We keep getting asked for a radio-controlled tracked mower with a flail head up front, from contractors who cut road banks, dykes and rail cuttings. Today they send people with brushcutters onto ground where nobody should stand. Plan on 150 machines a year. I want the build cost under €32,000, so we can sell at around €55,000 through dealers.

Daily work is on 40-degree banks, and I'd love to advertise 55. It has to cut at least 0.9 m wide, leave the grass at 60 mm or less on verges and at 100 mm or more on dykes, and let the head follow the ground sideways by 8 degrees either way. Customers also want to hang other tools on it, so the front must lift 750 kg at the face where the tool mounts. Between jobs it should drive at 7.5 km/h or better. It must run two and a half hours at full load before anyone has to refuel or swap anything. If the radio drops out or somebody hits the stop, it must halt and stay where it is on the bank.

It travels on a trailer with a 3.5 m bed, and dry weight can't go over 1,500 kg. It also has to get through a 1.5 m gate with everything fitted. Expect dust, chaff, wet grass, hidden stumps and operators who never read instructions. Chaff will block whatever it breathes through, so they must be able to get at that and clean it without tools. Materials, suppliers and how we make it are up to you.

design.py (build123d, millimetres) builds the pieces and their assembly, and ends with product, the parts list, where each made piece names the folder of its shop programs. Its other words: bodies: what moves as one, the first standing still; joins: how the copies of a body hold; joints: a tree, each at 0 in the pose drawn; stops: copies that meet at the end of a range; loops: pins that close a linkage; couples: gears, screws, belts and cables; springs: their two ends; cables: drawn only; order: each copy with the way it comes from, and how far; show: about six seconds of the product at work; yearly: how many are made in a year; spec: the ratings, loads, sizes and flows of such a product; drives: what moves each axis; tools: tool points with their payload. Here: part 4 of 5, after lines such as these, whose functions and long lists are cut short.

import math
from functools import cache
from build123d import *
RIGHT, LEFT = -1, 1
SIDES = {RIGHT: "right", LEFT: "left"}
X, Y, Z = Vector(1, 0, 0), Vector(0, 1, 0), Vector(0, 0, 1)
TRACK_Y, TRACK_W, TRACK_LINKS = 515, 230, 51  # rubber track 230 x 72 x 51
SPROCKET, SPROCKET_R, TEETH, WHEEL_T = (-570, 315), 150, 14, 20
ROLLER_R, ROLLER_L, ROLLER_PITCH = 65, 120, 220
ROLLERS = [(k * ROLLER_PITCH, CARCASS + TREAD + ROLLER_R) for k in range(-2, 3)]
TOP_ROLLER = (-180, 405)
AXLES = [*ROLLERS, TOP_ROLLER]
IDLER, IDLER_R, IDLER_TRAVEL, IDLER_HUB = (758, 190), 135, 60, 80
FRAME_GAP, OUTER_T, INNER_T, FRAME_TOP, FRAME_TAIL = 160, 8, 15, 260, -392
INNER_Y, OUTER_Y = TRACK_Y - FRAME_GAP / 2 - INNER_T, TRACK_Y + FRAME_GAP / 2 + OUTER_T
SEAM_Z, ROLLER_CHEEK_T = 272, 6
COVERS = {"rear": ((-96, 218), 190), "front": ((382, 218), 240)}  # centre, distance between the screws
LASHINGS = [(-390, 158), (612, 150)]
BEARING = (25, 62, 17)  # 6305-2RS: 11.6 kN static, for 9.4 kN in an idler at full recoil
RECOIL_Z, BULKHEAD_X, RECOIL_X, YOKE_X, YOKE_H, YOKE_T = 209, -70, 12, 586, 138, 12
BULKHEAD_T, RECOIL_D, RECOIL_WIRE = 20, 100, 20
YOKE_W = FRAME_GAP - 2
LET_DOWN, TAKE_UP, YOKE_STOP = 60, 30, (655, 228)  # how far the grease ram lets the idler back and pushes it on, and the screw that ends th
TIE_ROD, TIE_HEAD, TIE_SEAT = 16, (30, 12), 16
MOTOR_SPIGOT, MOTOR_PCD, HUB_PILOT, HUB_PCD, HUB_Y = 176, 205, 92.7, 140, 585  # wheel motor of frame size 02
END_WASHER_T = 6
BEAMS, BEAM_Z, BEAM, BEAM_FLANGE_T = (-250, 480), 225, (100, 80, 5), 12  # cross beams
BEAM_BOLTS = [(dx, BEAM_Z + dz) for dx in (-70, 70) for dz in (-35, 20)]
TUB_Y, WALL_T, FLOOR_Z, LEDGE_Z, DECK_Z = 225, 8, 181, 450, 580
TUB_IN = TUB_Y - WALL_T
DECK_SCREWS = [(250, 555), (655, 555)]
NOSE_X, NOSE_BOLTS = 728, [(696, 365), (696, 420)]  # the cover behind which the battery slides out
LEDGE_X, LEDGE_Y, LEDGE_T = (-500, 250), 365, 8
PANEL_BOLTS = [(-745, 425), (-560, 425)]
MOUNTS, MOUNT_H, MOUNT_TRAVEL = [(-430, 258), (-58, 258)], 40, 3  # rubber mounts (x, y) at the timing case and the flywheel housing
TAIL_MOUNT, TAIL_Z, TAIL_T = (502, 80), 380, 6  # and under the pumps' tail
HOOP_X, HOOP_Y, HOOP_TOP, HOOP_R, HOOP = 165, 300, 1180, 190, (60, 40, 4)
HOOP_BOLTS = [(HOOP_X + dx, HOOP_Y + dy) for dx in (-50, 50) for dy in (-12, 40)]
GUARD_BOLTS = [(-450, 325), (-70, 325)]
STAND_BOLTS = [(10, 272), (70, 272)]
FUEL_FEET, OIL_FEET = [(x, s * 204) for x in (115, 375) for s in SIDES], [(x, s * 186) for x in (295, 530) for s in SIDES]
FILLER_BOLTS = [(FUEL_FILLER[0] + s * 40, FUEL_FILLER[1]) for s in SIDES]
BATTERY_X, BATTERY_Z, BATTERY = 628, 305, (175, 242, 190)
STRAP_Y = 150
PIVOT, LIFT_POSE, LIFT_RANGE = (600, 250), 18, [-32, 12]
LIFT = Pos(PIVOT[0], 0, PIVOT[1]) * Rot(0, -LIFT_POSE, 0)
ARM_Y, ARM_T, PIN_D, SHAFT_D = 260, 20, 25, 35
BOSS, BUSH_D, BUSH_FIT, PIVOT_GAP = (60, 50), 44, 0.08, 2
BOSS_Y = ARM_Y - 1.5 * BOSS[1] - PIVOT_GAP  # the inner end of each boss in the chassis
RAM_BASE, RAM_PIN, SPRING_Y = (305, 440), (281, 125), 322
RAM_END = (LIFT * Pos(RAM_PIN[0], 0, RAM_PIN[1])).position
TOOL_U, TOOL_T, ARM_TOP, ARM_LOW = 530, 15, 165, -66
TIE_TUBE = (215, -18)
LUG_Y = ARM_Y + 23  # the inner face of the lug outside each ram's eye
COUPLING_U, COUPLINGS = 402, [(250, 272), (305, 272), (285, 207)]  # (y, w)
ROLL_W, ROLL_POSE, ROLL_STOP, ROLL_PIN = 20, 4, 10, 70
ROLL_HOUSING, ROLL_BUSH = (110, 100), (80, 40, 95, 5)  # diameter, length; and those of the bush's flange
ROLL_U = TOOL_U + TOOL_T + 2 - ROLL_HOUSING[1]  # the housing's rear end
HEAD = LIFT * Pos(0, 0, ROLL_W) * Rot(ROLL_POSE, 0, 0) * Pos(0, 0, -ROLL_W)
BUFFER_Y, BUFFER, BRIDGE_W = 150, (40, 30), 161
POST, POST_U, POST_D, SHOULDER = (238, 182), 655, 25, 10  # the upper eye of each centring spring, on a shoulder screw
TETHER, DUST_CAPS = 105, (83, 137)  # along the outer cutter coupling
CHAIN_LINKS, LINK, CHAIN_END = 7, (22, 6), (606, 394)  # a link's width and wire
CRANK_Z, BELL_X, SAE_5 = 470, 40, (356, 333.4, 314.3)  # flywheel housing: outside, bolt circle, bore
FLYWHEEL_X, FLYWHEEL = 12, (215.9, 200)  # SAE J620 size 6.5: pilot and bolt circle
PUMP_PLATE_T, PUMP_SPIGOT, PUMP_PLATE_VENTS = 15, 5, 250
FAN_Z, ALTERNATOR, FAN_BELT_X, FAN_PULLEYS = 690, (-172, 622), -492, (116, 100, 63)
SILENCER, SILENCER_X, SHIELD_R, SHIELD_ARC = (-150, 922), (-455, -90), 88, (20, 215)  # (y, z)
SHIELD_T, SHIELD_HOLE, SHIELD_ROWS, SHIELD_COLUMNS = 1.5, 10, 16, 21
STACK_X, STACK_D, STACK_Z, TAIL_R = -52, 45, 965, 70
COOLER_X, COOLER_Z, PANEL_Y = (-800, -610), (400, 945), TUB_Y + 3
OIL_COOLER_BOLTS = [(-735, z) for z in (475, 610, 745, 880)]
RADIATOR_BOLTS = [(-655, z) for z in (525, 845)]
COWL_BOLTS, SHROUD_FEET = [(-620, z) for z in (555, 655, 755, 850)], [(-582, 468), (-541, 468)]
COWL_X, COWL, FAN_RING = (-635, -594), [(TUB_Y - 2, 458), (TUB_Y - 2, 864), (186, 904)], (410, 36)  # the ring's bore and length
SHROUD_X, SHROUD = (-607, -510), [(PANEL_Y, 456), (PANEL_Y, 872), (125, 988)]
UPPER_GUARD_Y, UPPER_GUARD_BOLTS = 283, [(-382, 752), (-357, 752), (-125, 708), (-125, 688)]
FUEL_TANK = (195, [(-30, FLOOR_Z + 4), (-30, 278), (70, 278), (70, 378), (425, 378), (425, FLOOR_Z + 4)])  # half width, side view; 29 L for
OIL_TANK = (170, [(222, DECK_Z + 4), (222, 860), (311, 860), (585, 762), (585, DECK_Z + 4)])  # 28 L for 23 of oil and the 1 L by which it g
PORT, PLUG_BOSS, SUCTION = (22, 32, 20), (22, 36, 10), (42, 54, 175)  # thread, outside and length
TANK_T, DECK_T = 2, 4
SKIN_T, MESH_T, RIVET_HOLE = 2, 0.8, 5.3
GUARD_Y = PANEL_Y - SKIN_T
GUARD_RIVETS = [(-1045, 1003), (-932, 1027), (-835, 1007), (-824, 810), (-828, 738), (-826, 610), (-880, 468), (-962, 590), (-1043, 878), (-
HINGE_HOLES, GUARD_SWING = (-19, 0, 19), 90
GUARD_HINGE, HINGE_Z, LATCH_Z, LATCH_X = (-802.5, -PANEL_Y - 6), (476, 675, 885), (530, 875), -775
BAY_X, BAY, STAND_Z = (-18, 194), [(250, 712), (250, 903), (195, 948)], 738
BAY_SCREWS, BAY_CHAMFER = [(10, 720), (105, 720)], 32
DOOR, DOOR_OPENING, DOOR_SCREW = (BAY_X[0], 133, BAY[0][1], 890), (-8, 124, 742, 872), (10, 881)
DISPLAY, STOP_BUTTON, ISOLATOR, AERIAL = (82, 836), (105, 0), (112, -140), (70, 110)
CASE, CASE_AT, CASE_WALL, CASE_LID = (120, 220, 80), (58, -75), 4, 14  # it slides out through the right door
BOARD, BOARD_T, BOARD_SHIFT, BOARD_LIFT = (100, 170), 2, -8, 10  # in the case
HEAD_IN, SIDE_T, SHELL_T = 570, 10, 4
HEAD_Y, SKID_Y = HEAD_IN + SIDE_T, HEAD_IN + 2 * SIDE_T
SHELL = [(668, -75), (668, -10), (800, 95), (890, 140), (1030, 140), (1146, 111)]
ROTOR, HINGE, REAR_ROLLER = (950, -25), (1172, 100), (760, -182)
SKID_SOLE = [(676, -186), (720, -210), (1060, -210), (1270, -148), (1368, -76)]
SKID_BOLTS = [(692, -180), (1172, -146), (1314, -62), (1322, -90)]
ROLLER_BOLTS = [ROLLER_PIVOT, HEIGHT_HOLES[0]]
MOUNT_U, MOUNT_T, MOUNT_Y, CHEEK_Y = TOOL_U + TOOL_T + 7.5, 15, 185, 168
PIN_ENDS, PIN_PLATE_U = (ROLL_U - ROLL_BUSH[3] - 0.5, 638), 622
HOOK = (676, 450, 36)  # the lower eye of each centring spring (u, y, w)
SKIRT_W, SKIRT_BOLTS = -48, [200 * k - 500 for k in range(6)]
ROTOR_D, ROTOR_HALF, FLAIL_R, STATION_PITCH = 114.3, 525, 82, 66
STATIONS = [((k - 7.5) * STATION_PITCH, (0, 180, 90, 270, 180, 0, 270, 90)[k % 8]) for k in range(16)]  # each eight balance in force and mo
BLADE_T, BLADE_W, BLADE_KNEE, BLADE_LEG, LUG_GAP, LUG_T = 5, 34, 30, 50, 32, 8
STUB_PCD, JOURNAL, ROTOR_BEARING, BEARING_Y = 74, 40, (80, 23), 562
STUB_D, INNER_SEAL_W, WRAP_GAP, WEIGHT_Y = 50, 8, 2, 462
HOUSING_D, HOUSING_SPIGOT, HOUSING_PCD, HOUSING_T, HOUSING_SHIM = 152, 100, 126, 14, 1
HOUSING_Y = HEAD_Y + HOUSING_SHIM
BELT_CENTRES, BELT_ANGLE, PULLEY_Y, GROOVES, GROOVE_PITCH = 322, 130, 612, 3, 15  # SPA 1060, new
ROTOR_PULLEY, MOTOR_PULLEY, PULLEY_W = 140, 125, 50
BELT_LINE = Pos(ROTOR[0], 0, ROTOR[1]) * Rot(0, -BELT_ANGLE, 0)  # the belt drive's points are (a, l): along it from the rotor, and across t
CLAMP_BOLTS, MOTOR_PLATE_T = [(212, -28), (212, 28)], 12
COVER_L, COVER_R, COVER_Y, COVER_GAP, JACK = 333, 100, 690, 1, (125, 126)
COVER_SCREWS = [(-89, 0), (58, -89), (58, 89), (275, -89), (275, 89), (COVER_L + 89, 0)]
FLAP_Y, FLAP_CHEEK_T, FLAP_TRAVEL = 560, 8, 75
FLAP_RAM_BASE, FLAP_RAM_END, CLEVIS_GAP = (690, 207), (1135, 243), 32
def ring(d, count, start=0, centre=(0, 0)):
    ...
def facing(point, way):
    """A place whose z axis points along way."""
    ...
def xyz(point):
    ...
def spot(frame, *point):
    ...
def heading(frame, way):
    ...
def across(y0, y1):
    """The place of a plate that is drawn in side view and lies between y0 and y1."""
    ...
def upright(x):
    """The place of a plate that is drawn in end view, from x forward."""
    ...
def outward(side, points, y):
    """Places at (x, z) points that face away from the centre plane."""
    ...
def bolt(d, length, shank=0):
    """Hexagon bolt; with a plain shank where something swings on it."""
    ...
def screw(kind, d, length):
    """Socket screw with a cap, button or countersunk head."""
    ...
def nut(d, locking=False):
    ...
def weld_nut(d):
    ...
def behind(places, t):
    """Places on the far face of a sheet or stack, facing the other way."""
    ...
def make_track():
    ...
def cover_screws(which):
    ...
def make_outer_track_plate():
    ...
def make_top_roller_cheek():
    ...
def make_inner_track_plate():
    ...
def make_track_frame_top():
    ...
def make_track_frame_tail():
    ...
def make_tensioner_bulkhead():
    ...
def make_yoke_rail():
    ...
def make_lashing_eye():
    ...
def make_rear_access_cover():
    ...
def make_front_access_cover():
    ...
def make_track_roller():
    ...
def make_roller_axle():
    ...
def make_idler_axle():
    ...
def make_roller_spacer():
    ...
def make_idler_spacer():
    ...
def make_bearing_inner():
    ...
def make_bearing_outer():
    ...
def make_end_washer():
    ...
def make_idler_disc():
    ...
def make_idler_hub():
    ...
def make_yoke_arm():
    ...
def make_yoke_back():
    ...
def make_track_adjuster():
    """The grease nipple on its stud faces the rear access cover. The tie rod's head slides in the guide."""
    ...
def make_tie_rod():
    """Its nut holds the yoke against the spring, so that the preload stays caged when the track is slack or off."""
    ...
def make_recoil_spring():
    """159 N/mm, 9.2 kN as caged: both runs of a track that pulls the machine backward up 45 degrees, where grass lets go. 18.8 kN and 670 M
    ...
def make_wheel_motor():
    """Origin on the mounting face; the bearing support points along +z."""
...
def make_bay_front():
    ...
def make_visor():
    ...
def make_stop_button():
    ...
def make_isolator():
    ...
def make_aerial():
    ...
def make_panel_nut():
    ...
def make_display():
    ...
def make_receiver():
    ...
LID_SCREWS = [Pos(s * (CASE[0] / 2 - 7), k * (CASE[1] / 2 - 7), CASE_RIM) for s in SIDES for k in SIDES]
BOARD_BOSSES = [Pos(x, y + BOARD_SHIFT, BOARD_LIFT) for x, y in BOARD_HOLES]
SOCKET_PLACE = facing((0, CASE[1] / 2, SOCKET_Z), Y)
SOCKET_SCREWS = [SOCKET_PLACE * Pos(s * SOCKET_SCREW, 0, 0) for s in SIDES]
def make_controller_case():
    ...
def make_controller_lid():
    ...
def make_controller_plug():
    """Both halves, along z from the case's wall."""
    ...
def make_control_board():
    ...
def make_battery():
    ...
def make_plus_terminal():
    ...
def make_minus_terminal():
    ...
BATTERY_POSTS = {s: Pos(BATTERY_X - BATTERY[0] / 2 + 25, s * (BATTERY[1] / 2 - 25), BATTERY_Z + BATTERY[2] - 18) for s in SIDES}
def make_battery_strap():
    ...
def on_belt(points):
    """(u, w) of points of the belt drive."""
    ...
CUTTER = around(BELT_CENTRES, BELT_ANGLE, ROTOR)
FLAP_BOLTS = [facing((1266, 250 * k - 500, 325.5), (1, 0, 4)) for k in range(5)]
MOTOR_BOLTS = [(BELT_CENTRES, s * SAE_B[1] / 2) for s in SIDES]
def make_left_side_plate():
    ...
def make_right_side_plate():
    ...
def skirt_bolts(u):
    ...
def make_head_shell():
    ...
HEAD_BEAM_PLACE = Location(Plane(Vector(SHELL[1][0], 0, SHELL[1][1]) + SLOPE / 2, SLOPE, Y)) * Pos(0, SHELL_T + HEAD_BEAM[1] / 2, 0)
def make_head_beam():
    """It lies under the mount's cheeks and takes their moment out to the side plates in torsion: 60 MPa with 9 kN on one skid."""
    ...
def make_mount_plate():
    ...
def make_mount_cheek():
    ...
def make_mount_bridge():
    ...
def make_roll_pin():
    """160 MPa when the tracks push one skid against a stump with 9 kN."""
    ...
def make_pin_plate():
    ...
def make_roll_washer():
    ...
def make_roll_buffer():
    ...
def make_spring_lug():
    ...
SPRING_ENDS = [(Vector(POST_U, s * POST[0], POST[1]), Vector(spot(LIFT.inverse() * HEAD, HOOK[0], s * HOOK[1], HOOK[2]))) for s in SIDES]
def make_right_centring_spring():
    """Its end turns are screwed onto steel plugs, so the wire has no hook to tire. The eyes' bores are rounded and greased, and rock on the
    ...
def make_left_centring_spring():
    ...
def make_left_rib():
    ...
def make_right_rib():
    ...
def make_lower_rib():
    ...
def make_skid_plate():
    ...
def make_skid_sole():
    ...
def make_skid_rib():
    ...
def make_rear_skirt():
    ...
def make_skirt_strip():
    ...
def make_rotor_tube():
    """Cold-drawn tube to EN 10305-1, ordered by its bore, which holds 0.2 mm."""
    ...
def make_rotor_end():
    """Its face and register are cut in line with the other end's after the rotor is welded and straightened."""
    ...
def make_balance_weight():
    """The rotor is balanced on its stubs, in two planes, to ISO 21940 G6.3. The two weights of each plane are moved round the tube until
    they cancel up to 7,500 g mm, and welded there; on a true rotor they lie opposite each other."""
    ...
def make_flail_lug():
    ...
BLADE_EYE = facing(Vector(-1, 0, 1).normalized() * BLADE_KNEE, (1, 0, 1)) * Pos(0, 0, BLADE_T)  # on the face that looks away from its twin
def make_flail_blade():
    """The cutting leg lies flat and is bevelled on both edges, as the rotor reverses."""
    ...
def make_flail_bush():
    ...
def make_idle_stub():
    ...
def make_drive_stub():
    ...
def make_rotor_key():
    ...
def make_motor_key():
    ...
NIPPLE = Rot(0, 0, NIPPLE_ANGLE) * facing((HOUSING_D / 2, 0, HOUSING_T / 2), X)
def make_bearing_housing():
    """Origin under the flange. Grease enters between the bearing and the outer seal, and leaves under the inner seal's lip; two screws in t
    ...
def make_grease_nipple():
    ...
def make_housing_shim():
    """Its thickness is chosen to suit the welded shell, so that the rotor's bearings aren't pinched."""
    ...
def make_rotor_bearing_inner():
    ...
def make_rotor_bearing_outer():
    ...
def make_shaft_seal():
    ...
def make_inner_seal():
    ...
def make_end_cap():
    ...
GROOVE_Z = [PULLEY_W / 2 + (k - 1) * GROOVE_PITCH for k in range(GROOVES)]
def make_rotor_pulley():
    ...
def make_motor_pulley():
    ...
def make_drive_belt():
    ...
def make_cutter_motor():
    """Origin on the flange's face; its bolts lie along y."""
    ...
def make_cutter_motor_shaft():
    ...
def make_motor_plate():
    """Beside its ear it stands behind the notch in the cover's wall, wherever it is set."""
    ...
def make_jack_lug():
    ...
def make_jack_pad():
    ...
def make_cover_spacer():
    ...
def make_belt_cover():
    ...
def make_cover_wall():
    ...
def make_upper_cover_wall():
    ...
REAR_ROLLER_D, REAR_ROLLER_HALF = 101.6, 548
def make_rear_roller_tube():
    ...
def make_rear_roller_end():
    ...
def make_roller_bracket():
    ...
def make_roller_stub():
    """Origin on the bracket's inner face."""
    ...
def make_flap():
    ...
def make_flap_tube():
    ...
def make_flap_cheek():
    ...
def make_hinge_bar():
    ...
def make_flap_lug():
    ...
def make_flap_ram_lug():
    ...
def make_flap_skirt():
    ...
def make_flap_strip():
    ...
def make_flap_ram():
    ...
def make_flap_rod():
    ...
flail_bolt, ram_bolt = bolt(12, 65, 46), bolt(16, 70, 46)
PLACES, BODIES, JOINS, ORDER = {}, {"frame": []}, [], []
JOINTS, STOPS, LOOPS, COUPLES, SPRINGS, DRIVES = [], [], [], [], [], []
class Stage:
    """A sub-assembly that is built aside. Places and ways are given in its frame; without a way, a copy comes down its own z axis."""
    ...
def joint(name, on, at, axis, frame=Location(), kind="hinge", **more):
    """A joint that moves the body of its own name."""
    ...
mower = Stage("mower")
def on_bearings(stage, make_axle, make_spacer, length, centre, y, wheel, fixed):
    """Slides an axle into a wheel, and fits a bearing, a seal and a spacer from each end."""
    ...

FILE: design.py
def track_unit(s):
    name, y, out = SIDES[s], s * TRACK_Y, Y * s
    unit = Stage(f"{name} track unit")
    inner = unit.put(make_inner_track_plate, across(s * INNER_Y, s * (INNER_Y + INNER_T)), -out)
    top = unit.put(make_track_frame_top, Pos(0, y, FRAME_TOP), out, 200, weld=inner)
    tail = unit.put(make_track_frame_tail, Pos(0, y, 0), out, 200, weld=inner)
    bulkhead = unit.put(make_tensioner_bulkhead, Pos(0, y, 0) * upright(BULKHEAD_X - BULKHEAD_T), out, 200, weld=inner + top)
    outer = unit.put(make_outer_track_plate, across(s * OUTER_Y, s * (OUTER_Y - OUTER_T)), out, weld=top + tail + bulkhead)
    cheek_y = OUTER_Y - OUTER_T + ROLLER_CHEEK_T
    unit.put(make_top_roller_cheek, across(s * cheek_y, s * (OUTER_Y - OUTER_T)), out, weld=outer + tail)
    for plate, dy in ((inner, -s), (outer, s)):
        unit.put(make_yoke_rail, Pos(YOKE_X - IDLER_TRAVEL - 5, y + dy * (FRAME_GAP / 2 - 10), IDLER[1] - YOKE_H / 2), -Z, weld=plate)
    unit.put(make_lashing_eye, [place * Rot(0, 0, 40 * s) for place in outward(s, LASHINGS, OUTER_Y)], weld=outer)

    idler, yoke, tensioner = Stage(f"{name} idler", f"{name} idler"), Stage(f"{name} yoke", f"{name} idler slide"), Stage(f"{name} tensioner")
    hub = idler.put(make_idler_hub, facing((IDLER[0], y - ROLLER_L / 2, IDLER[1]), Y))
    disc = idler.put(make_idler_disc, facing((IDLER[0], y - WHEEL_T / 2, IDLER[1]), Y), travel=100, weld=hub)
    on_bearings(idler, make_idler_axle, make_idler_spacer, YOKE_W - 2 * YOKE_T, IDLER, y, hub[0], yoke.body)
    back = yoke.put(make_yoke_back, Pos(0, y, IDLER[1]) * upright(YOKE_X))
    yoke.put(make_yoke_arm, [facing((IDLER[0], y + d * (YOKE_W / 2 - YOKE_T), IDLER[1]), Y * d) for d in SIDES], weld=back)
    adjuster = tensioner.unit([(make_track_adjuster, None), (make_tie_rod, yoke.body)], facing((BULKHEAD_X, y, RECOIL_Z), X))
    spring = tensioner.put(make_recoil_spring, facing((RECOIL_X, y, RECOIL_Z), X), X, 650)
    tensioner.take(yoke, X, 100)  # a press closes the spring while the nut goes on
    tensioner.put(nut(TIE_ROD, True), facing((YOKE_X + 15, y, RECOIL_Z), X), body=yoke.body)
    tensioner.take(idler, X, 250)
    tensioner.put(screw("Countersunk", 12, 30), [facing((IDLER[0], y + d * YOKE_W / 2, IDLER[1]), Y * d) for d in SIDES], body=yoke.body)
    unit.take(tensioner, X, 1000)
    unit.put(nut(16, True), facing((BULKHEAD_X - BULKHEAD_T, y, RECOIL_Z), -X), travel=45)
    unit.lock(bolt(12, 30), 12, [facing((YOKE_STOP[0], s * INNER_Y, YOKE_STOP[1]), -out)])

    rollers = {}
    for k, centre in enumerate(AXLES, 1):
        roller = Stage(f"{name} roller {k}", f"{name} roller {k}")
        (rollers[roller.body],) = roller.put(make_track_roller, facing((centre[0], y - ROLLER_L / 2, centre[1]), Y))
        on_bearings(roller, make_roller_axle, make_roller_spacer, FRAME_GAP, centre, y, rollers[roller.body], "frame")
        unit.take(roller, Z if centre == TOP_ROLLER else -Z, 150)
        joint(roller.body, "frame", (centre[0], y, centre[1]), Y)
    unit.put(bolt(12, 35), [facing((x, s * INNER_Y, z), -out) for x, z in AXLES])
    axle_ends = outward(s, ROLLERS, OUTER_Y) + outward(s, [TOP_ROLLER], cheek_y)
    unit.put(make_end_washer, axle_ends)
    unit.put(bolt(12, 35), [place * Pos(0, 0, END_WASHER_T) for place in axle_ends])
    for which, make in (("rear", make_rear_access_cover), ("front", make_front_access_cover)):
        unit.put(make, outward(s, [COVERS[which][0]], OUTER_Y))
        unit.put(bolt(8, 12), outward(s, cover_screws(which), OUTER_Y + 3))

    sprocket = Stage(f"{name} sprocket", f"{name} sprocket")
    motor = unit.unit([(make_wheel_motor, None), (make_wheel_hub, sprocket.body)], outward(s, [SPROCKET], INNER_Y)[0], -out, 220)
    unit.put(screw("Cap", 12, 30), [facing((x, s * (INNER_Y - 16), z), -out) for x, z in ring(MOTOR_PCD, 6, 30, SPROCKET)], travel=200)
    teeth = sprocket.put(make_sprocket_ring, outward(s, [SPROCKET], TRACK_Y - WHEEL_T / 2))
    drum = sprocket.put(make_sprocket_drum, outward(s, [SPROCKET], TRACK_Y + WHEEL_T / 2), weld=teeth)
    sprocket.put(make_sprocket_disc, outward(s, [SPROCKET], HUB_Y), weld=drum)
    unit.take(sprocket, out, 150)
    unit.put(nut(14), outward(s, ring(HUB_PCD, 5, 180, SPROCKET), HUB_Y + 10), body=sprocket.body)
    track = unit.wind(make_track, across(y, y))

    joint(sprocket.body, "frame", (SPROCKET[0], y, SPROCKET[1]), Y)
    joint(yoke.body, "frame", (IDLER[0], y, IDLER[1]), X, kind="slide", range=[-IDLER_TRAVEL, 0])
    joint(idler.body, yoke.body, (IDLER[0], y, IDLER[1]), Y)
    STOPS.extend([{"joint": yoke.body, "at": -IDLER_TRAVEL, "between": back + adjuster[:1]}, {"joint": yoke.body, "at": 0, "between": adjuster[::-1]}])
    SPRINGS.append({"copy": spring[0], "from": ["frame", [RECOIL_X, y, RECOIL_Z]], "to": [yoke.body, [YOKE_X, y, RECOIL_Z]]})
    for body, wheel in [(idler.body, disc[0]), *rollers.items()]:
        COUPLES.append({"follows": body, "drive": sprocket.body, "between": [wheel] + teeth, "belt": track})
    # 400 cc at 220 bar rated and 320 bar peak, 90% efficient; 144 rpm is 8.7 km/h
    DRIVES.append({"joint": sprocket.body, "by": motor, "rated": 1250, "peak": 1830, "speed": 864, "brake": True})
    return unit

def along(a, b, y):
    """The place of a piece whose z axis runs from (x, z) a to b, with its x axis up."""
    way = Vector(b[0] - a[0], 0, b[1] - a[1]).normalized()
    return Location(Plane((a[0], y, a[1]), way.cross(Y), way))


# Chassis: fillet welds, MAG
floor = mower.put(make_chassis_floor)
mower.put(weld_nut(8), behind([Pos(*at, FLOOR_Z) for at in FUEL_FEET], 5), weld=floor)
pivot_tube = mower.put(make_pivot_tube, facing((PIVOT[0], -BOSS_Y, PIVOT[1]), Y), Z, 300)
shelf = mower.put(make_battery_shelf, Pos(BATTERY_X, 0, BATTERY_Z))
mower.put(weld_nut(8), behind([Pos(BATTERY_X, s * STRAP_Y, BATTERY_Z) for s in SIDES], 4), travel=10, weld=shelf)
walls, bosses = {}, {}
for s in SIDES:
    walls[s] = mower.put(make_chassis_wall, across(s * TUB_IN, s * TUB_Y), Y * s, weld=floor + shelf)
beams = mower.put(make_cross_beam, [facing((x, 0, BEAM_Z), Y) for x in BEAMS], travel=700, weld=walls[RIGHT] + walls[LEFT])
mower.put(make_pump_stool, travel=300, weld=beams[1:])
for s in SIDES:
    for beam, x in zip(beams, BEAMS):
        mower.put(make_beam_flange, Pos(x, 0, 0) * across(s * (INNER_Y - BEAM_FLANGE_T), s * INNER_Y), Y * s, weld=[beam])
    bosses[s] = mower.put(make_pivot_boss, outward(s, [PIVOT], BOSS_Y), weld=walls[s] + pivot_tube)
    ledge = mower.put(make_ledge, Pos(0, 0, LEDGE_Z - LEDGE_T / 2) * Rot(90 - 90 * s, 0, 0) * Pos(0, 0, -LEDGE_T / 2), Z, weld=walls[s])
    gussets = mower.put(make_ledge_gusset, [Pos(x - 4, s * TUB_Y, LEDGE_Z - LEDGE_T) * Rot(0, 0, 90 - 90 * s) * upright(-4) for x in (-300, 40, LEDGE_X[1])], Y * s, 150, weld=walls[s] + ledge)
    mower.put(make_ram_pad, outward(s, [RAM_BASE], TUB_Y), weld=walls[s])
    mower.put(make_ram_lug, Pos(RAM_BASE[0], 0, RAM_BASE[1]) * across(s * LUG_Y, s * (LUG_Y + 12)), X, weld=gussets[-1:] + ledge)
for s in SIDES:
    mower.put(make_pivot_bush, outward(s, [PIVOT], BOSS_Y), press=bosses[s])

# Lift frame
lift = Stage("lift frame", "lift", LIFT)
tool_plate = lift.put(make_tool_plate, upright(TOOL_U))
roll_housing = lift.put(make_roll_housing, facing((ROLL_U, 0, ROLL_W), X), travel=120, weld=tool_plate)
stay = lift.put(make_housing_stay, upright(ROLL_U + 23), -X, weld=roll_housing)
lift.put(make_spring_post, [facing((TOOL_U, s * POST[0], POST[1]), X) for s in SIDES], weld=tool_plate)
arms = lift.put(make_lift_arm, [across(s * (ARM_Y - ARM_T / 2), s * (ARM_Y + ARM_T / 2)) for s in SIDES], -X, weld=tool_plate + stay)
lift.put(make_tie_tube, facing((TIE_TUBE[0], ARM_T / 2 - ARM_Y, TIE_TUBE[1]), Y), -Z, 100, weld=arms)
for s, arm in zip(SIDES, arms):
    bosses[s] = lift.put(make_pivot_boss, outward(s, [(0, 0)], ARM_Y - BOSS[1] / 2), weld=[arm])
    lift.put(make_coupling_bracket, Pos(COUPLING_U - 5, 0, 0) * Rot(0, 0, 90 - 90 * s) * upright(-5), Z, weld=[arm])
for s in SIDES:
    lift.put(make_pivot_bush, outward(s, [(0, 0)], ARM_Y - BOSS[1] / 2), press=bosses[s])
lift.put(make_roll_bush, [facing((ROLL_U, 0, ROLL_W), -X), facing((ROLL_U + ROLL_HOUSING[1], 0, ROLL_W), X)], press=roll_housing)
mower.take(lift, X, 300)
mower.put(make_pivot_shim, [outward(s, [PIVOT], BOSS_Y + BOSS[1])[0] for s in SIDES], -Z, 200)
mower.put(make_pivot_shaft, facing((PIVOT[0], 0, PIVOT[1]), Y), travel=620)
joint("lift", "frame", (0, 0, 0), -Y, LIFT, range=LIFT_RANGE)

ram_end = (RAM_END.X, RAM_END.Z)
for s, name in SIDES.items():
    mower.put(make_end_washer, outward(s, [PIVOT], ARM_Y + BOSS[1] / 2 + 0.5))
    mower.lock(bolt(12, 25), 12, outward(s, [PIVOT], ARM_Y + BOSS[1] / 2 + 0.5 + END_WASHER_T))
    ram, piston = f"{name} lift ram", f"{name} lift rod"
    cylinder = mower.unit([(make_lift_ram, ram), (make_lift_rod, piston)], along(RAM_BASE, ram_end, s * ARM_Y), Z, 300)
    for make, centre, y, body in ((make_ram_base_pin, RAM_BASE, TUB_IN, "frame"), (make_ram_rod_pin, ram_end, ARM_Y - 24, piston)):
        (pin,) = mower.put(make, outward(s, [centre], y), travel=100, body=body)
        mower.put(make_end_washer, facing((centre[0], s * y, centre[1]), -Y * s), body=body)
        mower.lock(bolt(12, 25), 12, [facing((centre[0], s * (y - END_WASHER_T), centre[1]), -Y * s)], body=body)
    (spring,) = mower.put(make_float_spring, along(RAM_BASE, CHAIN_END, s * SPRING_Y), Y * s)
    mower.put(make_end_washer, outward(s, [RAM_BASE], SPRING_Y + 5))
    mower.lock(bolt(12, 25), 12, outward(s, [RAM_BASE], SPRING_Y + 5 + END_WASHER_T))
    # With the head raised the spring is closed and the chain sags; it is taut from 4 degrees lower and pulls 1,500 N in work,
    # so that the two carry a quarter of the head.
    JOINS.append([mower.wind(make_float_chain, along(ram_end, CHAIN_END, s * SPRING_Y), piston, "opened"), pin, "linked"])
    for k, (y, w) in enumerate(COUPLINGS):
        mower.put(make_cutter_coupling if s == RIGHT and k < 2 else make_service_coupling, LIFT * facing((COUPLING_U, s * y, w), X), travel=70, body="lift")
    joint(ram, "frame", (RAM_BASE[0], s * ARM_Y, RAM_BASE[1]), Y, range=[-8, 17])
    joint(piston, ram, (RAM_END.X, s * ARM_Y, RAM_END.Z), heading(along(RAM_BASE, ram_end, 0), Z), kind="slide", range=[-45, 90])  # the ends of the stroke are the lift's stops
    LOOPS.append({"between": [piston, "lift"], "at": xyz(RAM_END + Y * s * ARM_Y), "axis": [0, 1, 0]})
    SPRINGS.append({"copy": spring, "from": ["frame", [RAM_BASE[0], s * SPRING_Y, RAM_BASE[1]]], "to": [piston, [CHAIN_END[0], s * SPRING_Y, CHAIN_END[1]]]})
for u in DUST_CAPS:
    place = LIFT * facing((COUPLING_U + u, -COUPLINGS[1][0], COUPLINGS[1][1]), X) * Rot(0, 0, -12)
    JOINS.append([mower.wind(make_dust_cap, place, "lift", "tied"), "Cutter coupling-2", "press"])  # its ring is stretched over the coupling into a groove
# Two rams pull with 26 kN each at 180 bar, on a lever of 0.12 m (down) to 0.22 m; a load-holding valve is the brake.
DRIVES.append({"joint": "lift", "by": cylinder, "rated": 6300, "peak": 7000, "speed": 11, "brake": True})

for s in SIDES:
    mower.take(track_unit(s), Y * s, 300)
    mower.lock(bolt(12, 30), 12, [facing((x + dx, s * (INNER_Y - BEAM_FLANGE_T), z), -Y * s) for x in BEAMS for dx, z in BEAM_BOLTS], travel=35)

# Tanks and battery
def fit_tank(onto, lid, tank, trough, top, feet, plugs, fittings, shift=0, baffle=0):
    """Welds the shell with its ports into the trough, screws the fittings in, and bolts the tank down. The baffle stands this far forward of the middle between the feet."""
    stage, base, stations = Stage(f"{lid.name} and trough"), tank[1][0][1], [x for x, _ in feet[::2]]
    body = stage.put(trough)
    stage.put(make_tank_baffle, Pos(0, 0, base + TANK_T) * upright(sum(stations) / 2 + baffle), Z, 250, weld=body)
    stage.take(lid, Z, 320)
    JOINS.append([*top, *body, "weld"])
    stage.put(make_tank_foot, [Pos(x, 0, base - 4) for x in stations], -Z, weld=body)
    stage.put(make_plug_boss, [place for _, place in plugs], weld=body)
    for make, place in plugs:
        stage.put(make, place * Pos(0, 0, PLUG_BOSS[2]))
    for make, ports in fittings:
        stage.put(make, [port * Pos(0, 0, PORT[2]) for port in ports])
    onto.take(stage, Z, 450)
    if shift:
        onto.detour(Z * 20, X * shift, Z * 450)
    onto.put(bolt(8, 16), [Pos(*at, base) for at in feet], travel=30)


mower.put(make_engine_mount, TAIL_FEET)
mower.put(nut(10, True), behind(TAIL_FEET, TAIL_T))
mower.detour(-Z * 25, -X * 150, Z * 300)
mower.put(make_fuel_filler, travel=100)
mower.put(bolt(8, 12), [Pos(*at, LEDGE_Z + 4) for at in FILLER_BOLTS])
mower.detour(Z * 20, Y * 80, Z * 300)
lid = Stage("fuel tank shell")
top = lid.put(make_fuel_tank_shell)
for make, ports in ((make_filler_spigot, FUEL_PORTS[:1]), (make_tank_port, FUEL_PORTS[1:4]), (make_sender_boss, FUEL_PORTS[4:])):
    lid.put(make, ports, weld=top)
fit_tank(mower, lid, FUEL_TANK, make_fuel_tank_trough, top, FUEL_FEET, [(make_drain_plug, FUEL_PLUG)], [(make_fuel_tail, FUEL_PORTS[1:4])], baffle=75)  # out of the pickup hose's reach
mower.put(make_fuel_sender, FUEL_PORTS[4] * Pos(0, 0, PORT[2]), travel=260)
battery = mower.put(make_battery, Pos(BATTERY_X, 0, BATTERY_Z), travel=300)
mower.put(make_battery_strap, Pos(BATTERY_X, 0, BATTERY_Z), travel=300)
mower.put(bolt(8, 16), [Pos(BATTERY_X, s * STRAP_Y, BATTERY_Z + 3) for s in SIDES], travel=30)
for s, make in ((RIGHT, make_plus_terminal), (LEFT, make_minus_terminal)):
    mower.put(make, BATTERY_POSTS[s], clamp=battery)
nose = Stage("nose cover")
sheet = nose.put(make_nose_cover)
nose.put(weld_nut(8), [place for s in SIDES for place in behind(outward(s, NOSE_BOLTS, TUB_IN), 3)], weld=sheet)
mower.take(nose, Z, 300)
for s in SIDES:
    mower.put(bolt(8, 20), outward(s, NOSE_BOLTS, TUB_Y))
    mower.detour(Y * s * 72, Z * 300)

power = Stage("power unit")
engine = [power.note(make_engine, Location()), power.note(make_crankshaft, Location(), "crankshaft"), power.note(make_fan, facing((FAN_BELT_X, 0, FAN_Z), -X), "fan"),
          power.note(make_alternator_pulley, facing((FAN_BELT_X, *ALTERNATOR), -X), "alternator")]
power.step(engine, Z, 100)
fan_belt = power.wind(make_fan_belt, upright(FAN_BELT_X))
coupling = power.put(make_flywheel_coupling, facing((FLYWHEEL_X, 0, CRANK_Z), X), body="crankshaft")
power.put(bolt(8, 25), [place * Pos(0, 0, 10) for place in FLYWHEEL_BOLTS], body="crankshaft")
power.put(make_pump_plate, facing((BELL_X + PUMP_PLATE_T, 0, CRANK_Z), -X), X)
power.put(bolt(10, 30), [place * Pos(0, 0, PUMP_PLATE_T) for place in BELL_BOLTS])
pumps = power.unit([(make_pump_stack, None), (make_pump_shaft, "crankshaft")], Location(), X, 80)
power.put(bolt(12, 30), [place * Pos(0, 0, 14) for place in PUMP_BOLTS], travel=31)
engine_feet = [Pos(x, s * y, LEDGE_Z) for x, y in MOUNTS for s in SIDES]
mower.put(make_engine_mount, engine_feet)
mower.put(nut(10, True), behind(engine_feet, LEDGE_T), travel=25)
mower.take(power, Z, 500)
mower.put(bolt(10, 25), [place * Pos(0, 0, MOUNT_H + 12) for place in engine_feet + TAIL_FEET], travel=30)
joint("crankshaft", "frame", (0, 0, CRANK_Z), X)
joint("fan", "frame", (FAN_BELT_X, 0, FAN_Z), X)
joint("alternator", "frame", (FAN_BELT_X, *ALTERNATOR), X)
for body, pulley_copy in zip(("fan", "alternator"), engine[2:]):
    COUPLES.append({"follows": body, "drive": "crankshaft", "between": [pulley_copy, engine[1]], "belt": fan_belt})
DRIVES.append({"joint": "crankshaft", "by": engine[:2], "rated": 103, "peak": 107.7, "speed": 15600, "brake": False})

for s, make, fittings in ((RIGHT, make_right_cooler_panel, hinge_screws(1)), (LEFT, make_left_cooler_panel, LATCH_SCREWS)):
    panel = Stage(f"{SIDES[s]} cooler panel")
    sheet = panel.put(make, across(s * TUB_Y, s * PANEL_Y))
    for d, spots in ((6, SHROUD_FEET), (5, fittings)):
        panel.put(weld_nut(d), behind(outward(s, spots, TUB_Y), 0), weld=sheet)
    mower.take(panel, Z, 600)
    mower.put(bolt(8, 12), outward(s, PANEL_BOLTS, PANEL_Y), travel=14)
cowl = Stage("fan cowl")
tray = cowl.put(make_fan_cowl)
cowl.put(make_fan_ring, facing((COWL_X[1] + SKIN_T, 0, FAN_Z), X), weld=tray)
cowl.put(weld_nut(6), [place for s in SIDES for place in behind(outward(s, COWL_BOLTS, TUB_Y), SKIN_T)], weld=tray)
mower.take(cowl, Z, 600)
mower.detour(-X * 50, Z * 600)
for make, spots, shift in ((make_radiator, RADIATOR_BOLTS, -X * 25), (make_oil_cooler, OIL_COOLER_BOLTS, Z * 25)):
    mower.put(make)
    mower.detour(shift, Z * 550)
    mower.put(bolt(8, 16), [place for s in SIDES for place in outward(s, spots, PANEL_Y)], travel=20)
mower.put(make_hose_clip, outward(RIGHT, CLIP_SCREWS, PANEL_Y))
mower.put(screw("Button", 5, 6), outward(RIGHT, CLIP_SCREWS, PANEL_Y + CLIP_T))
mower.put(make_cooler_lid, Pos(0, 0, COOLER_Z[1]))
mower.put(bolt(8, 16), [Pos(-750, s * 150, COOLER_Z[1] + SKIN_T) for s in SIDES])
shroud = Stage("fan shroud")
band = shroud.put(make_fan_shroud)
shroud.put(make_fan_guard, upright(SHROUD_X[1] - SKIN_T), X, weld=band)
shroud.put(make_shroud_back, upright(SHROUD_X[0]), -X, weld=band)
mower.take(shroud, Z, 600)
for length, spots in ((16, COWL_BOLTS), (12, SHROUD_FEET)):
    mower.put(bolt(6, length), [place for s in SIDES for place in outward(s, spots, PANEL_Y + SKIN_T)], travel=20)

exhaust = Stage("exhaust")
can = exhaust.put(make_silencer)
exhaust.put(make_silencer_shield, Pos(0, *SILENCER), -X, 420)
exhaust.put(screw("Button", 6, 12), [place * Pos(0, 0, SHIELD_T) for place in SHIELD_SCREWS])
band = exhaust.put(make_exhaust_clamp, Pos(STACK_X, SILENCER[0], STACK_Z - 18), clamp=can)
exhaust.put(make_tail_pipe, Pos(STACK_X, SILENCER[0], STACK_Z), clamp=band)
mower.take(exhaust, -Y, 200)
mower.put(bolt(10, 20), [place * Pos(0, 0, 6) for place in SILENCER_BOLTS])
mower.put(make_air_cleaner, way=Y, travel=200)
mower.put(bolt(10, 20), [place * Pos(0, 0, 6) for place in CLEANER_BOLTS])
for s, make in ((RIGHT, make_lower_engine_guard), (LEFT, make_left_engine_guard)):
    mower.put(make, way=(0, 3 * s, 2), travel=300)
    mower.put(bolt(8, 10), [Pos(x, s * y, LEDGE_Z + SKIN_T) for x, y in GUARD_BOLTS])
mower.put(make_upper_engine_guard, way=-Y, travel=100)
mower.put(bolt(6, 12), outward(RIGHT, UPPER_GUARD_BOLTS, UPPER_GUARD_Y + SKIN_T))

# Deck, oil tank and electrical bay
deck = Stage("deck")
plate = deck.put(make_deck)
wall = deck.put(make_bulkhead, weld=plate)
deck.put(weld_nut(8), behind([place for s in SIDES for place in outward(s, DECK_SCREWS, TUB_IN)] + [Pos(*at, DECK_Z) for at in OIL_FEET], DECK_T), weld=plate)
deck.put(weld_nut(6), behind(NOSE_SCREWS, DECK_T), weld=plate)
deck.put(weld_nut(6), behind(HOOD_SCREWS, 3), travel=10, weld=wall)
deck.put(weld_nut(8), behind([FUEL_BREATHER], 3) + behind(TONGUE_SEATS, 6), weld=wall)
deck.put(make_cable_guide, CABLE_GUIDES, -Z, weld=plate)
deck.put(make_hose_grommet, HOSE_WAYS, travel=20)
deck.put(make_cable_grommet, BULKHEAD_WAYS + CABLE_GUIDES, travel=20)
deck.put(make_fuel_breather, FUEL_BREATHER)
lid = Stage("oil tank shell")
top = lid.put(make_oil_tank_shell)
JOINS.append([lid.unit([(make_filler_neck, None), (make_filler_cap, None)], OIL_PORTS[0])[0], *top, "weld"])
lid.put(make_tank_port, OIL_PORTS[1:], weld=top)
lid.put(make_suction_pipe, OIL_OUTLET * Pos(0, 0, PORT[2]), travel=200, weld=top)
fit_tank(deck, lid, OIL_TANK, make_oil_tank_trough, top, OIL_FEET, [(make_drain_plug, OIL_PLUG), (make_sight_glass, OIL_GLASS)], [(make_oil_union, OIL_PORTS[1:]), (make_suction_elbow, [OIL_OUTLET])], 30)
deck.put(make_valve_block)
deck.detour(Z * 10, X * 30, Z * 300)
deck.put(bolt(8, 16), [place * Pos(0, 0, DECK_T) for place in VALVE_FEET])
mower.take(deck, Z, 300)
mower.put(bolt(8, 20), [place for s in SIDES for place in outward(s, DECK_SCREWS, TUB_Y)], travel=21)

bay = Stage("electrical bay")
stand = bay.put(make_bay_stand)
for s in SIDES:
    bay.put(make_stand_shelf, Pos(0, s * BAY[0][0], 566) * Rot(90 - 90 * s, 0, 0) * Pos(0, 0, -2.5), Y * s, weld=stand)
    bay.put(weld_nut(6), behind(outward(s, BAY_SCREWS, BAY[0][0]), 3), weld=stand)
bay.put(make_cable_grommet, STAND_WAYS, travel=20)
for make, spots in ((make_fuel_filter, FILTER_BOLTS), (make_fuse_box, FUSE_BOX_BOLTS)):
    bay.put(make, way=-Z, travel=300)
    bay.put(bolt(6, 12), [place * Pos(0, 0, 3) for place in spots])
bay.put(make_receiver)
bay.put(bolt(6, 12), [place * Pos(0, 0, 3) for place in RECEIVER_BOLTS])
controller = Stage("controller", frame=CASE_PLACE)
controller.put(make_controller_case)
controller.put(make_control_board, Pos(0, BOARD_SHIFT, BOARD_LIFT), travel=80)
controller.put(screw("Cap", 3, 8), [place * Pos(0, 0, BOARD_T) for place in BOARD_BOSSES], travel=80)
controller.put(make_controller_plug, SOCKET_PLACE)
controller.put(screw("Button", 5, 12), [place * Pos(0, 0, 4) for place in SOCKET_SCREWS])
controller.put(make_controller_lid)
controller.put(screw("Cap", 5, 25), [place * Pos(0, 0, CASE_LID) for place in LID_SCREWS])
bay.take(controller, Z, 150)
bay.put(bolt(6, 12), [CASE_PLACE * place * Pos(0, 0, 3) for place in CASE_FEET])
mower.take(bay, Z, 500)
for s in SIDES:
    mower.put(bolt(8, 12), [Pos(x, s * y, LEDGE_Z + 3) for x, y in STAND_BOLTS])
    mower.detour(Z * 40, Y * s * 200, Z * 300)
mower.put(bolt(8, 16), TONGUE_SEATS, travel=30)
lid = Stage("bay cover")
sheet = lid.put(make_bay_cover)
lid.put(make_bay_back, way=-X, weld=sheet)
lid.put(make_bay_front, upright(BAY_X[1] - SKIN_T), weld=sheet)
door_y = BAY[0][0] + SKIN_T
for s, make in ((RIGHT, make_right_bay_door), (LEFT, make_left_bay_door)):
    lid.put(make_visor, Pos(72, s * door_y, DOOR[3] + 3) * Rot(0, 0, 90 - 90 * s), Y * s, weld=sheet)
    lid.put(weld_nut(6), behind(outward(s, [DOOR_SCREW], door_y), SKIN_T), weld=sheet)
    lid.put(make, across(s * door_y, s * (door_y + SKIN_T)), Y * s)
    lid.put(screw("Button", 6, 12), outward(s, [DOOR_SCREW], door_y + SKIN_T))

for make, at in ((make_stop_button, STOP_BUTTON), (make_isolator, ISOLATOR), (make_aerial, AERIAL)):
    lid.put(make, Pos(*at, BAY[2][1] + SKIN_T))
    lid.put(make_panel_nut, facing((*at, BAY[2][1]), -Z))
lid.put(make_display, outward(LEFT, [DISPLAY], door_y + SKIN_T))
lid.put(screw("Button", 5, 10), [facing((x, door_y, z), -Y) for x, z in DISPLAY_SCREWS])
mower.take(lid, Z, 300)
mower.put(screw("Button", 6, 12), [place for s in SIDES for place in outward(s, BAY_SCREWS, door_y + SKIN_T)])

# Hood, hoop and rear guard
hood = Stage("hood")
sheet = hood.put(make_hood)
hood.put(make_hood_nose, NOSE_PLACE, weld=sheet)
mower.take(hood, Z, 450)
mower.put(screw("Button", 6, 12), [place * Pos(0, 0, SKIN_T) for place in HOOD_SCREWS + NOSE_SCREWS])
hoop = Stage("roll hoop")
bow = hoop.put(make_roll_hoop, Pos(HOOP_X, 0, 0))
for s in SIDES:
    foot = hoop.put(make_hoop_foot, Pos(HOOP_X, s * HOOP_Y, LEDGE_Z) * Rot(0, 0, 90 - 90 * s), -Z, weld=bow)
    hoop.put(make_hoop_gusset, [Pos(HOOP_X + d * HOOP[0] / 2, s * (HOOP_Y + 9), LEDGE_Z + 10) * Rot(0, 0, 90 - 90 * d) * across(-3, 3) for d in SIDES], Y * s, weld=bow + foot)
hoop.put(make_lifting_eye, Pos(0, 0, HOOP_TOP - HOOP[1]) * upright(HOOP_X - 6), -Z, weld=bow)
mower.take(hoop, Z, 700)
mower.detour(Z * 45, X * 45, Z * 700)
hoop_bolts = [Pos(x, s * y, LEDGE_Z + 10) for x, y in HOOP_BOLTS for s in SIDES]
mower.put(bolt(12, 35), hoop_bolts)
mower.put(nut(12, True), behind(hoop_bolts, 10 + LEDGE_T), travel=25)

guard = Stage("rear guard", "rear guard")
roof = guard.put(make_guard_roof)
back = guard.put(make_guard_back, way=-X, weld=roof)
for s, make in ((RIGHT, make_right_guard_side), (LEFT, make_left_guard_side)):
    guard.put(make, way=Y * s, weld=roof + back)
for s in SIDES:
    guard.put(make_side_mesh, across(s * GUARD_Y, s * (GUARD_Y - MESH_T)))
    guard.detour(-Y * s * 100, -Z * 45, X * 400)
    guard.put(make_rivet, outward(s, GUARD_RIVETS, PANEL_Y))
for which, make, sides in (("top", make_top_mesh, [RIGHT]), ("upper", make_upper_mesh, [RIGHT]), ("lower", make_lower_mesh, [RIGHT]), ("corner", make_corner_mesh, SIDES)):
    for s in sides:
        guard.put(make, mesh_place(which, s), heading(mesh_place(which, s), Z * s), 20)
        guard.detour(Vector(heading(mesh_place(which, s), Z * s)) * 20, Z * {"top": -150, "upper": -40}.get(which, -30 if which == "corner" else 20), X * 400)
        guard.put(make_rivet, mesh_rivets(which, s))
guard.put(make_brow_mesh, BROW)
guard.detour(heading(BROW, -Z * 40), -Z * 100, X * 400)
guard.put(make_rivet, BROW_RIVETS)
guard.put(make_latch_keeper, outward(LEFT, KEEPERS, PANEL_Y))
guard.put(screw("Button", 5, 12), outward(LEFT, KEEPERS, PANEL_Y + 2))
for z in HINGE_Z:
    hinge = guard.unit([(make_fixed_hinge_leaf, "frame"), (make_moving_hinge_leaf, None)], Pos(*GUARD_HINGE, z), -Y)
guard.put(screw("Button", 5, 16), outward(RIGHT, hinge_screws(-1), PANEL_Y + 4))
for s, spots in ((RIGHT, hinge_screws(-1)), (LEFT, KEEPERS)):
    guard.put(nut(5, True), [facing((x, s * (GUARD_Y - MESH_T), z), -Y * s) for x, z in spots], travel=20)
mower.take(guard, -X, 200)
mower.put(screw("Button", 5, 12), outward(RIGHT, hinge_screws(1), PANEL_Y + 4))
for z, name in zip(LATCH_Z, ("lower latch", "upper latch")):
    latch = mower.unit([(make_latch_base, None), (make_latch_lever, name)], Pos(LATCH_X, PANEL_Y, z), Y)
    joint(name, "frame", (LATCH_X, PANEL_Y + 8, z), -Z, range=[0, 90], holds_by=latch)
mower.put(screw("Button", 5, 10), outward(LEFT, LATCH_SCREWS, PANEL_Y + 2))
joint("rear guard", "frame", (*GUARD_HINGE, HINGE_Z[1]), Z, range=[0, GUARD_SWING], holds_by=hinge, after={"lower latch": 90, "upper latch": 90})
STOPS.append({"joint": "rear guard", "at": GUARD_SWING, "between": hinge[::-1]})

# Head: the shell is welded first
head = Stage("flail head", "head roll", HEAD)
shell = head.put(make_head_shell)
beam = head.put(make_head_beam, HEAD_BEAM_PLACE, heading(HEAD_BEAM_PLACE, Y), 200, weld=shell)
plates = {s: head.put(make, across(s * HEAD_IN, s * HEAD_Y), Y * s, weld=shell + beam) for s, make in ((RIGHT, make_right_side_plate), (LEFT, make_left_side_plate))}
cheeks = head.put(make_mount_cheek, [across(s * CHEEK_Y, s * (CHEEK_Y + 8)) for s in SIDES], Z, 200, weld=shell)
pin_plate = head.put(make_pin_plate, upright(PIN_PLATE_U), -X, 100, weld=cheeks)
mount = head.put(make_mount_plate, upright(MOUNT_U), -X, weld=cheeks)
head.put(make_roll_pin, facing((PIN_ENDS[0], 0, ROLL_W), X), -X, 100, weld=mount + pin_plate)
bridge = head.put(make_mount_bridge, Pos(0, 0, BRIDGE_W), weld=mount + cheeks)
head.put(make_flap_ram_lug, [Pos(FLAP_RAM_BASE[0], 0, FLAP_RAM_BASE[1]) * across(s * CLEVIS_GAP / 2, s * (CLEVIS_GAP / 2 + 8)) for s in SIDES], Z, weld=bridge)
head.put(make_spring_lug, [across(s * HOOK[1] - 10, s * HOOK[1] + 10) for s in SIDES], Z, weld=shell)
head.put(make_left_rib, Pos(0, HEAD_Y, 0), Y, weld=plates[LEFT])
for make in (make_right_rib, make_lower_rib):
    head.put(make, Pos(0, -HEAD_Y - 28, 0), -Y, weld=plates[RIGHT])
head.put(make_cover_spacer, outward(RIGHT, on_belt(COVER_SCREWS), HEAD_Y), weld=plates[RIGHT])
on_plate = lambda a, y: BELT_LINE * Location(Plane((a, -y, JACK[1]), Z, X))
head.put(make_jack_lug, on_plate(JACK[0] - 10, HEAD_Y), -Y, weld=plates[RIGHT])
buffers = head.put(make_roll_buffer, [facing((TOOL_U + TOOL_T / 2, s * BUFFER_Y, BRIDGE_W), -Z) for s in SIDES])

rotor = Stage("rotor", "rotor", HEAD * Pos(ROTOR[0], 0, ROTOR[1]))
tube = rotor.put(make_rotor_tube, facing((0, 6 - ROTOR_HALF, 0), Y))
rotor.put(make_rotor_end, [outward(s, [(0, 0)], ROTOR_HALF)[0] for s in SIDES], weld=tube)
stations = [Pos(0, y, 0) * Rot(0, -angle, 0) for y, angle in STATIONS]
for station in stations:
    rotor.put(make_flail_lug, [station * across(s * LUG_GAP / 2, s * (LUG_GAP / 2 + LUG_T)) for s in SIDES], heading(station, X), weld=tube)
for s, angles in ((RIGHT, (90, 270)), (LEFT, (0, 180))):
    for turn in (Rot(0, -angle, 0) for angle in angles):
        rotor.put(make_balance_weight, turn * across(s * WEIGHT_Y - 5, s * WEIGHT_Y + 5), heading(turn, X), weld=tube)
for k, station in enumerate(stations, 1):
    rotor.put(make_flail_bush, [station * facing((FLAIL_R, s * (BLADE_T + 0.4), 0), Y * s) for s in SIDES], heading(station, X))
    for s, name in SIDES.items():
        rotor.put(make_flail_blade, station * Location(Plane((FLAIL_R, s * 0.05, 0), X, Y * s)) * Pos(0, 0, BLADE_T) * BLADE_EYE.inverse(), heading(station, X), body=f"flail {k} {name}")
        joint(f"flail {k} {name}", "rotor", (FLAIL_R, s * BLADE_T / 2, 0), Y, rotor.frame * station, slack=True)
    s = -1 if station.position.Y > 0 else 1
    rotor.put(flail_bolt, station * facing((FLAIL_R, -s * (LUG_GAP / 2 + LUG_T), 0), -Y * s), travel=66)
    rotor.put(nut(12, True), station * facing((FLAIL_R, s * (LUG_GAP / 2 + LUG_T), 0), Y * s), travel=20)
head.take(rotor, -Z, 400)
for s, make in ((RIGHT, make_drive_stub), (LEFT, make_idle_stub)):
    shaft = head.put(make, outward(s, [ROTOR], ROTOR_HALF), travel=120, body="rotor")
    head.put(screw("Cap", 10, 30), outward(s, ring(STUB_PCD, 4, 45, ROTOR), ROTOR_HALF + 12), travel=90, body="rotor")
    head.put(make_housing_shim, outward(s, [ROTOR], HEAD_Y), travel=140)
    cartridge, place = Stage(f"{SIDES[s]} rotor bearing", head.body, HEAD), outward(s, [ROTOR], HOUSING_Y)[0] * Rot(0, 0, -60 * (s == LEFT))
    housing = cartridge.put(make_bearing_housing, place)
    cartridge.put(make_grease_nipple, place * NIPPLE)
    inner, outer = cartridge.unit([(make_rotor_bearing_inner, "rotor"), (make_rotor_bearing_outer, None)], outward(s, [ROTOR], BEARING_Y)[0], -Y * s)
    cartridge.put(make_inner_seal, outward(s, [ROTOR], BEARING_Y - INNER_SEAL_W - 2), -Y * s, press=housing)
    head.take(cartridge, Y * s, 140)  # pressed on by the inner ring, through the outer seal's seat
    JOINS.extend([[outer, housing[0], "press"], [inner, shaft[0], "press"]])
    head.put(screw("Cap", 10, 25), outward(s, ring(HOUSING_PCD, 6, 0, ROTOR), HOUSING_Y + HOUSING_T))
    head.put(make_shaft_seal if s == RIGHT else make_end_cap, outward(s, [ROTOR], HOUSING_Y + 12), travel=100, press=housing)

roller = Stage("rear roller", "rear roller", HEAD)
tube = roller.put(make_rear_roller_tube, facing((REAR_ROLLER[0], 5 - REAR_ROLLER_HALF, REAR_ROLLER[1]), Y))
ends = {s: roller.put(make_rear_roller_end, outward(s, [REAR_ROLLER], REAR_ROLLER_HALF), weld=tube) for s in SIDES}
for s, name in SIDES.items():
    inner, outer = roller.unit([(make_bearing_inner, head.body), (make_bearing_outer, None)], outward(s, [REAR_ROLLER], REAR_ROLLER_HALF - BEARING[2] - 2)[0])
    bracket = Stage(f"{name} roller bracket", head.body, HEAD)
    plate = bracket.put(make_roller_bracket, across(s * HEAD_IN, s * (HEAD_IN - 10)))
    shaft = bracket.put(make_roller_stub, facing((REAR_ROLLER[0], s * (HEAD_IN - 10), REAR_ROLLER[1]), -Y * s), weld=plate)
    roller.take(bracket, Y * s, 60)
    JOINS.extend([[outer, ends[s][0], "press"], [inner, shaft[0], "press"]])
head.take(roller, -Z, 200)

for s, name in SIDES.items():
    skid = Stage(f"{name} skid", head.body, HEAD)
    plate = skid.put(make_skid_plate, across(s * HEAD_Y, s * SKID_Y))
    sole = skid.put(make_skid_sole, Pos(0, s * (HEAD_Y + 27), 0), -Z, weld=plate)
    for (a, b), f in ((SKID_SOLE[2:4], 0.12), (SKID_SOLE[3:5], 0.15)):
        foot, way = Vector(a[0], 0, a[1]), Vector(b[0] - a[0], 0, b[1] - a[1])
        skid.put(make_skid_rib, Location(Plane(foot + way * f + Y * s * SKID_Y, Y * s, way * s)), Y * s, weld=plate + sole)
    head.take(skid, Y * s, 60)
    head.put(bolt(10, 20), outward(s, SKID_BOLTS, SKID_Y))
    head.put(bolt(10, 30), outward(s, ROLLER_BOLTS[:1], SKID_Y))
    head.put(bolt(10, 20), outward(s, ROLLER_BOLTS[1:], HEAD_Y))
head.put(make_rear_skirt, way=-X, travel=20)
head.put(make_skirt_strip, Pos(0, 0, SKIRT_W) * upright(SHELL[0][0] - 10), -X, 10)
head.put(bolt(8, 25), skirt_bolts(SHELL[0][0] - 10), travel=26)
head.put(nut(8, True), behind(skirt_bolts(SHELL[0][0]), SHELL_T), travel=15)

on_drive = lambda a, y, l=0: BELT_LINE * facing((a, -y, l), -Y)
motor_plate = Stage("motor plate", head.body, HEAD)
plate = motor_plate.put(make_motor_plate, on_drive(0, HEAD_Y))
motor_plate.put(make_jack_pad, on_plate(JACK[0] + 40, HEAD_Y + MOTOR_PLATE_T), -Y, weld=plate)
head.take(motor_plate, -Y, 150)
head.lock(bolt(10, 25), 10, [on_drive(a, HEAD_Y + MOTOR_PLATE_T, l) for a, l in CLAMP_BOLTS])
motor = head.unit([(make_cutter_motor, None), (make_cutter_motor_shaft, "cutter motor")], on_drive(BELT_CENTRES, HEAD_IN), Y, 130)
head.lock(screw("Cap", 12, 40), 12, [BELT_LINE * facing((a, 14 - HEAD_IN, l), Y) for a, l in MOTOR_BOLTS], travel=200)
jack = BELT_LINE * facing((JACK[0] - 10, -HEAD_Y - 22, JACK[1]), -X)  # pushes the motor plate to tension the belts
head.put(nut(10), jack, travel=20)
head.put(bolt(10, 90), jack * Pos(0, 0, 40), travel=92)
pulleys = []
for a, body, make, make_key, floor_r in ((0, "rotor", make_rotor_pulley, make_rotor_key, 12.5), (BELT_CENTRES, "cutter motor", make_motor_pulley, make_motor_key, 8.5)):
    place = on_drive(a, PULLEY_Y) if a else outward(RIGHT, [ROTOR], PULLEY_Y)[0]
    head.put(make_key, place * Pos(floor_r, 0, 24), heading(place, X), 20, body)
    pulleys += head.put(make, place, body=body)
    head.put(make_end_washer, place * Pos(0, 0, PULLEY_W), body=body)
    head.lock(bolt(12, 25), 12, [place * Pos(0, 0, PULLEY_W + END_WASHER_T)], body=body)
belts = [head.wind(make_drive_belt, on_drive(0, PULLEY_Y + z)) for z in GROOVE_Z]
cover = Stage("belt cover", head.body, HEAD)
lid = cover.put(make_belt_cover, on_drive(0, COVER_Y))
for make in (make_cover_wall, make_upper_cover_wall):
    lid += cover.put(make, on_drive(0, HEAD_Y + COVER_GAP), Y, 120, weld=lid)
head.take(cover, -Y, 130)
head.put(bolt(6, 12), [on_drive(a, COVER_Y + 2, l) for a, l in COVER_SCREWS])

flap = Stage("front flap", "flap", HEAD)
tube = flap.put(make_flap_tube, facing((HINGE[0], -FLAP_Y, HINGE[1]), Y))
sheet = flap.put(make_flap, way=Z, weld=tube)
for s in SIDES:
    flap.put(make_flap_cheek, across(s * FLAP_Y, s * (FLAP_Y + FLAP_CHEEK_T)), Y * s, weld=tube + sheet)
flap.put(make_flap_lug, [across(s * CLEVIS_GAP / 2, s * (CLEVIS_GAP / 2 + 8)) for s in SIDES], -X, weld=sheet)
flap.put(make_flap_skirt, way=(1, 0, 1))
flap.put(make_flap_strip, FLAP_BOLTS[2] * Pos(0, 0, 6) * Rot(0, 0, 90))
flap.put(screw("Button", 6, 25), [place * Pos(0, 0, 10) for place in FLAP_BOLTS])
flap.put(nut(6, True), behind(FLAP_BOLTS, 3), travel=15)
flap.put(make_hinge_bar, facing((HINGE[0], 0, HINGE[1]), Y), travel=1200, body=head.body)
head.take(flap, (1, 0, 2), 200)
for s in SIDES:
    head.put(bolt(10, 25), outward(s, [HINGE], HEAD_Y))
ram = head.unit([(make_flap_ram, "flap ram"), (make_flap_rod, "flap rod")], along(FLAP_RAM_BASE, FLAP_RAM_END, 0), Z, 100)
for centre, body in ((FLAP_RAM_BASE, None), (FLAP_RAM_END, "flap")):
    head.put(ram_bolt, outward(RIGHT, [centre], CLEVIS_GAP / 2 + 8), travel=80, body=body)
    head.put(nut(16, True), outward(LEFT, [centre], CLEVIS_GAP / 2 + 8), body=body)

mower.take(head, heading(LIFT, X), 300)
mower.put(make_roll_washer, HEAD * facing((PIN_ENDS[0], 0, ROLL_W), -X), body=head.body)
mower.lock(bolt(16, 40), 16, [HEAD * facing((PIN_ENDS[0] - 8, 0, ROLL_W), -X)], body=head.body)
for make, (post, hook) in zip((make_right_centring_spring, make_left_centring_spring), SPRING_ENDS):
    way = (hook - post).normalized()
    (spring,) = mower.put(make, LIFT * Location(Plane(post, X.cross(way), way)), body="lift")
    mower.detour(heading(LIFT, Z * 45), heading(LIFT, Vector(0, -post.Y, 300)))
    SPRINGS.append({"copy": spring, "from": ["lift", spot(LIFT, *post)], "to": [head.body, spot(LIFT, *hook)]})
for s in SIDES:
    mower.put(make_shoulder_screw, LIFT * facing((POST_U + SHOULDER / 2, s * POST[0], POST[1]), X), body="lift")
    mower.put(make_shoulder_screw, HEAD * facing((HOOK[0] - SHOULDER / 2, s * HOOK[1], HOOK[2]), -X), body=head.body)

joint(head.body, "lift", (MOUNT_U, 0, ROLL_W), X, LIFT, range=[-ROLL_STOP - ROLL_POSE, ROLL_STOP - ROLL_POSE], holds_by="load")
STOPS += [{"joint": head.body, "at": -s * ROLL_STOP - ROLL_POSE, "between": [buffer] + tool_plate} for s, buffer in zip(SIDES, buffers)]
for name, centre in (("rotor", ROTOR), ("cutter motor", CUTTER), ("rear roller", REAR_ROLLER)):
    joint(name, head.body, (centre[0], 0, centre[1]), Y, HEAD)
joint("flap", head.body, (HINGE[0], 0, HINGE[1]), Y, HEAD, range=[0, FLAP_TRAVEL])
joint("flap ram", head.body, (FLAP_RAM_BASE[0], 0, FLAP_RAM_BASE[1]), Y, HEAD, range=[-2, 10])
joint("flap rod", "flap ram", (FLAP_RAM_END[0], 0, FLAP_RAM_END[1]), heading(along(FLAP_RAM_BASE, FLAP_RAM_END, 0), Z), HEAD, "slide", range=[-1, 166])
LOOPS.append({"between": ["flap rod", "flap"], "at": spot(HEAD, FLAP_RAM_END[0], 0, FLAP_RAM_END[1]), "axis": heading(HEAD, Y)})
COUPLES.append({"follows": "rotor", "drive": "cutter motor", "between": pulleys, "belt": belts[1]})
DRIVES += [{"joint": "cutter motor", "by": motor, "rated": 72, "peak": 107, "speed": 16800, "brake": False},  # 21 kW at 2,800 rpm; the peak is 250 bar
           {"joint": "flap", "by": ram, "rated": 155, "peak": 250, "speed": 50, "brake": True}]  # its 40 bar relief spares the flap: 2 kN in, 3.2 kN out, on 0.08 m or more

# ================================================================ Hoses and cables
# Rails: 12 V main, battery (60 Ah): 300 A fuse on the plus post, isolator, power box, starter. Minus goes to the engine, and from there
#        to the power box's earth bar and by a strap to the chassis. The alternator (55 A) charges through an 80 A fuse on the plus post,
#        so it never runs without the battery, and the isolator stops the engine by dropping the fuel solenoid.
#        12 V control, 20 A fuse in the power box, 15 A drawn at 14.4 V: board J1, on three contacts of the plug for each pole.
#        12 V logic, behind the board's 1.1 A fuse F1 and a diode: the display (J4, 3 W), the receiver (J3, 2 W), the stop circuits and U1.
#        12 V coils, 14.2 A at most, behind two 30 A relays in series. Each has its own contact of the stop button (J2) and of the receiver.
#        K2 holds itself once the transmitter's start button is pressed; K1 waits for the microcontroller, which watches both contacts.
#        Without either the pumps centre, the brakes close and the fuel solenoid drops, and nothing restarts by itself.
#        5 V, 50 mA, from U1: the microcontroller and the pull-ups of the sensors (J4: coolant, oil pressure, fuel level, engine speed).
# Drivers, one MOSFET and one two-core cable each (BOARD_OUTPUTS): on J5 the fuel solenoid, throttle, starter relay and the two track
#        pumps, 1.4 A, for the wheel motors; on J6 the cutter pump, and lift, flap, brake release and lift float, 1.8 A each.
# Hoses and cables are drawn from port to port without their ties and hidden fittings
CABLES = []
HOSE, WIRE = "#1c1c1c rubber", "black plastic"
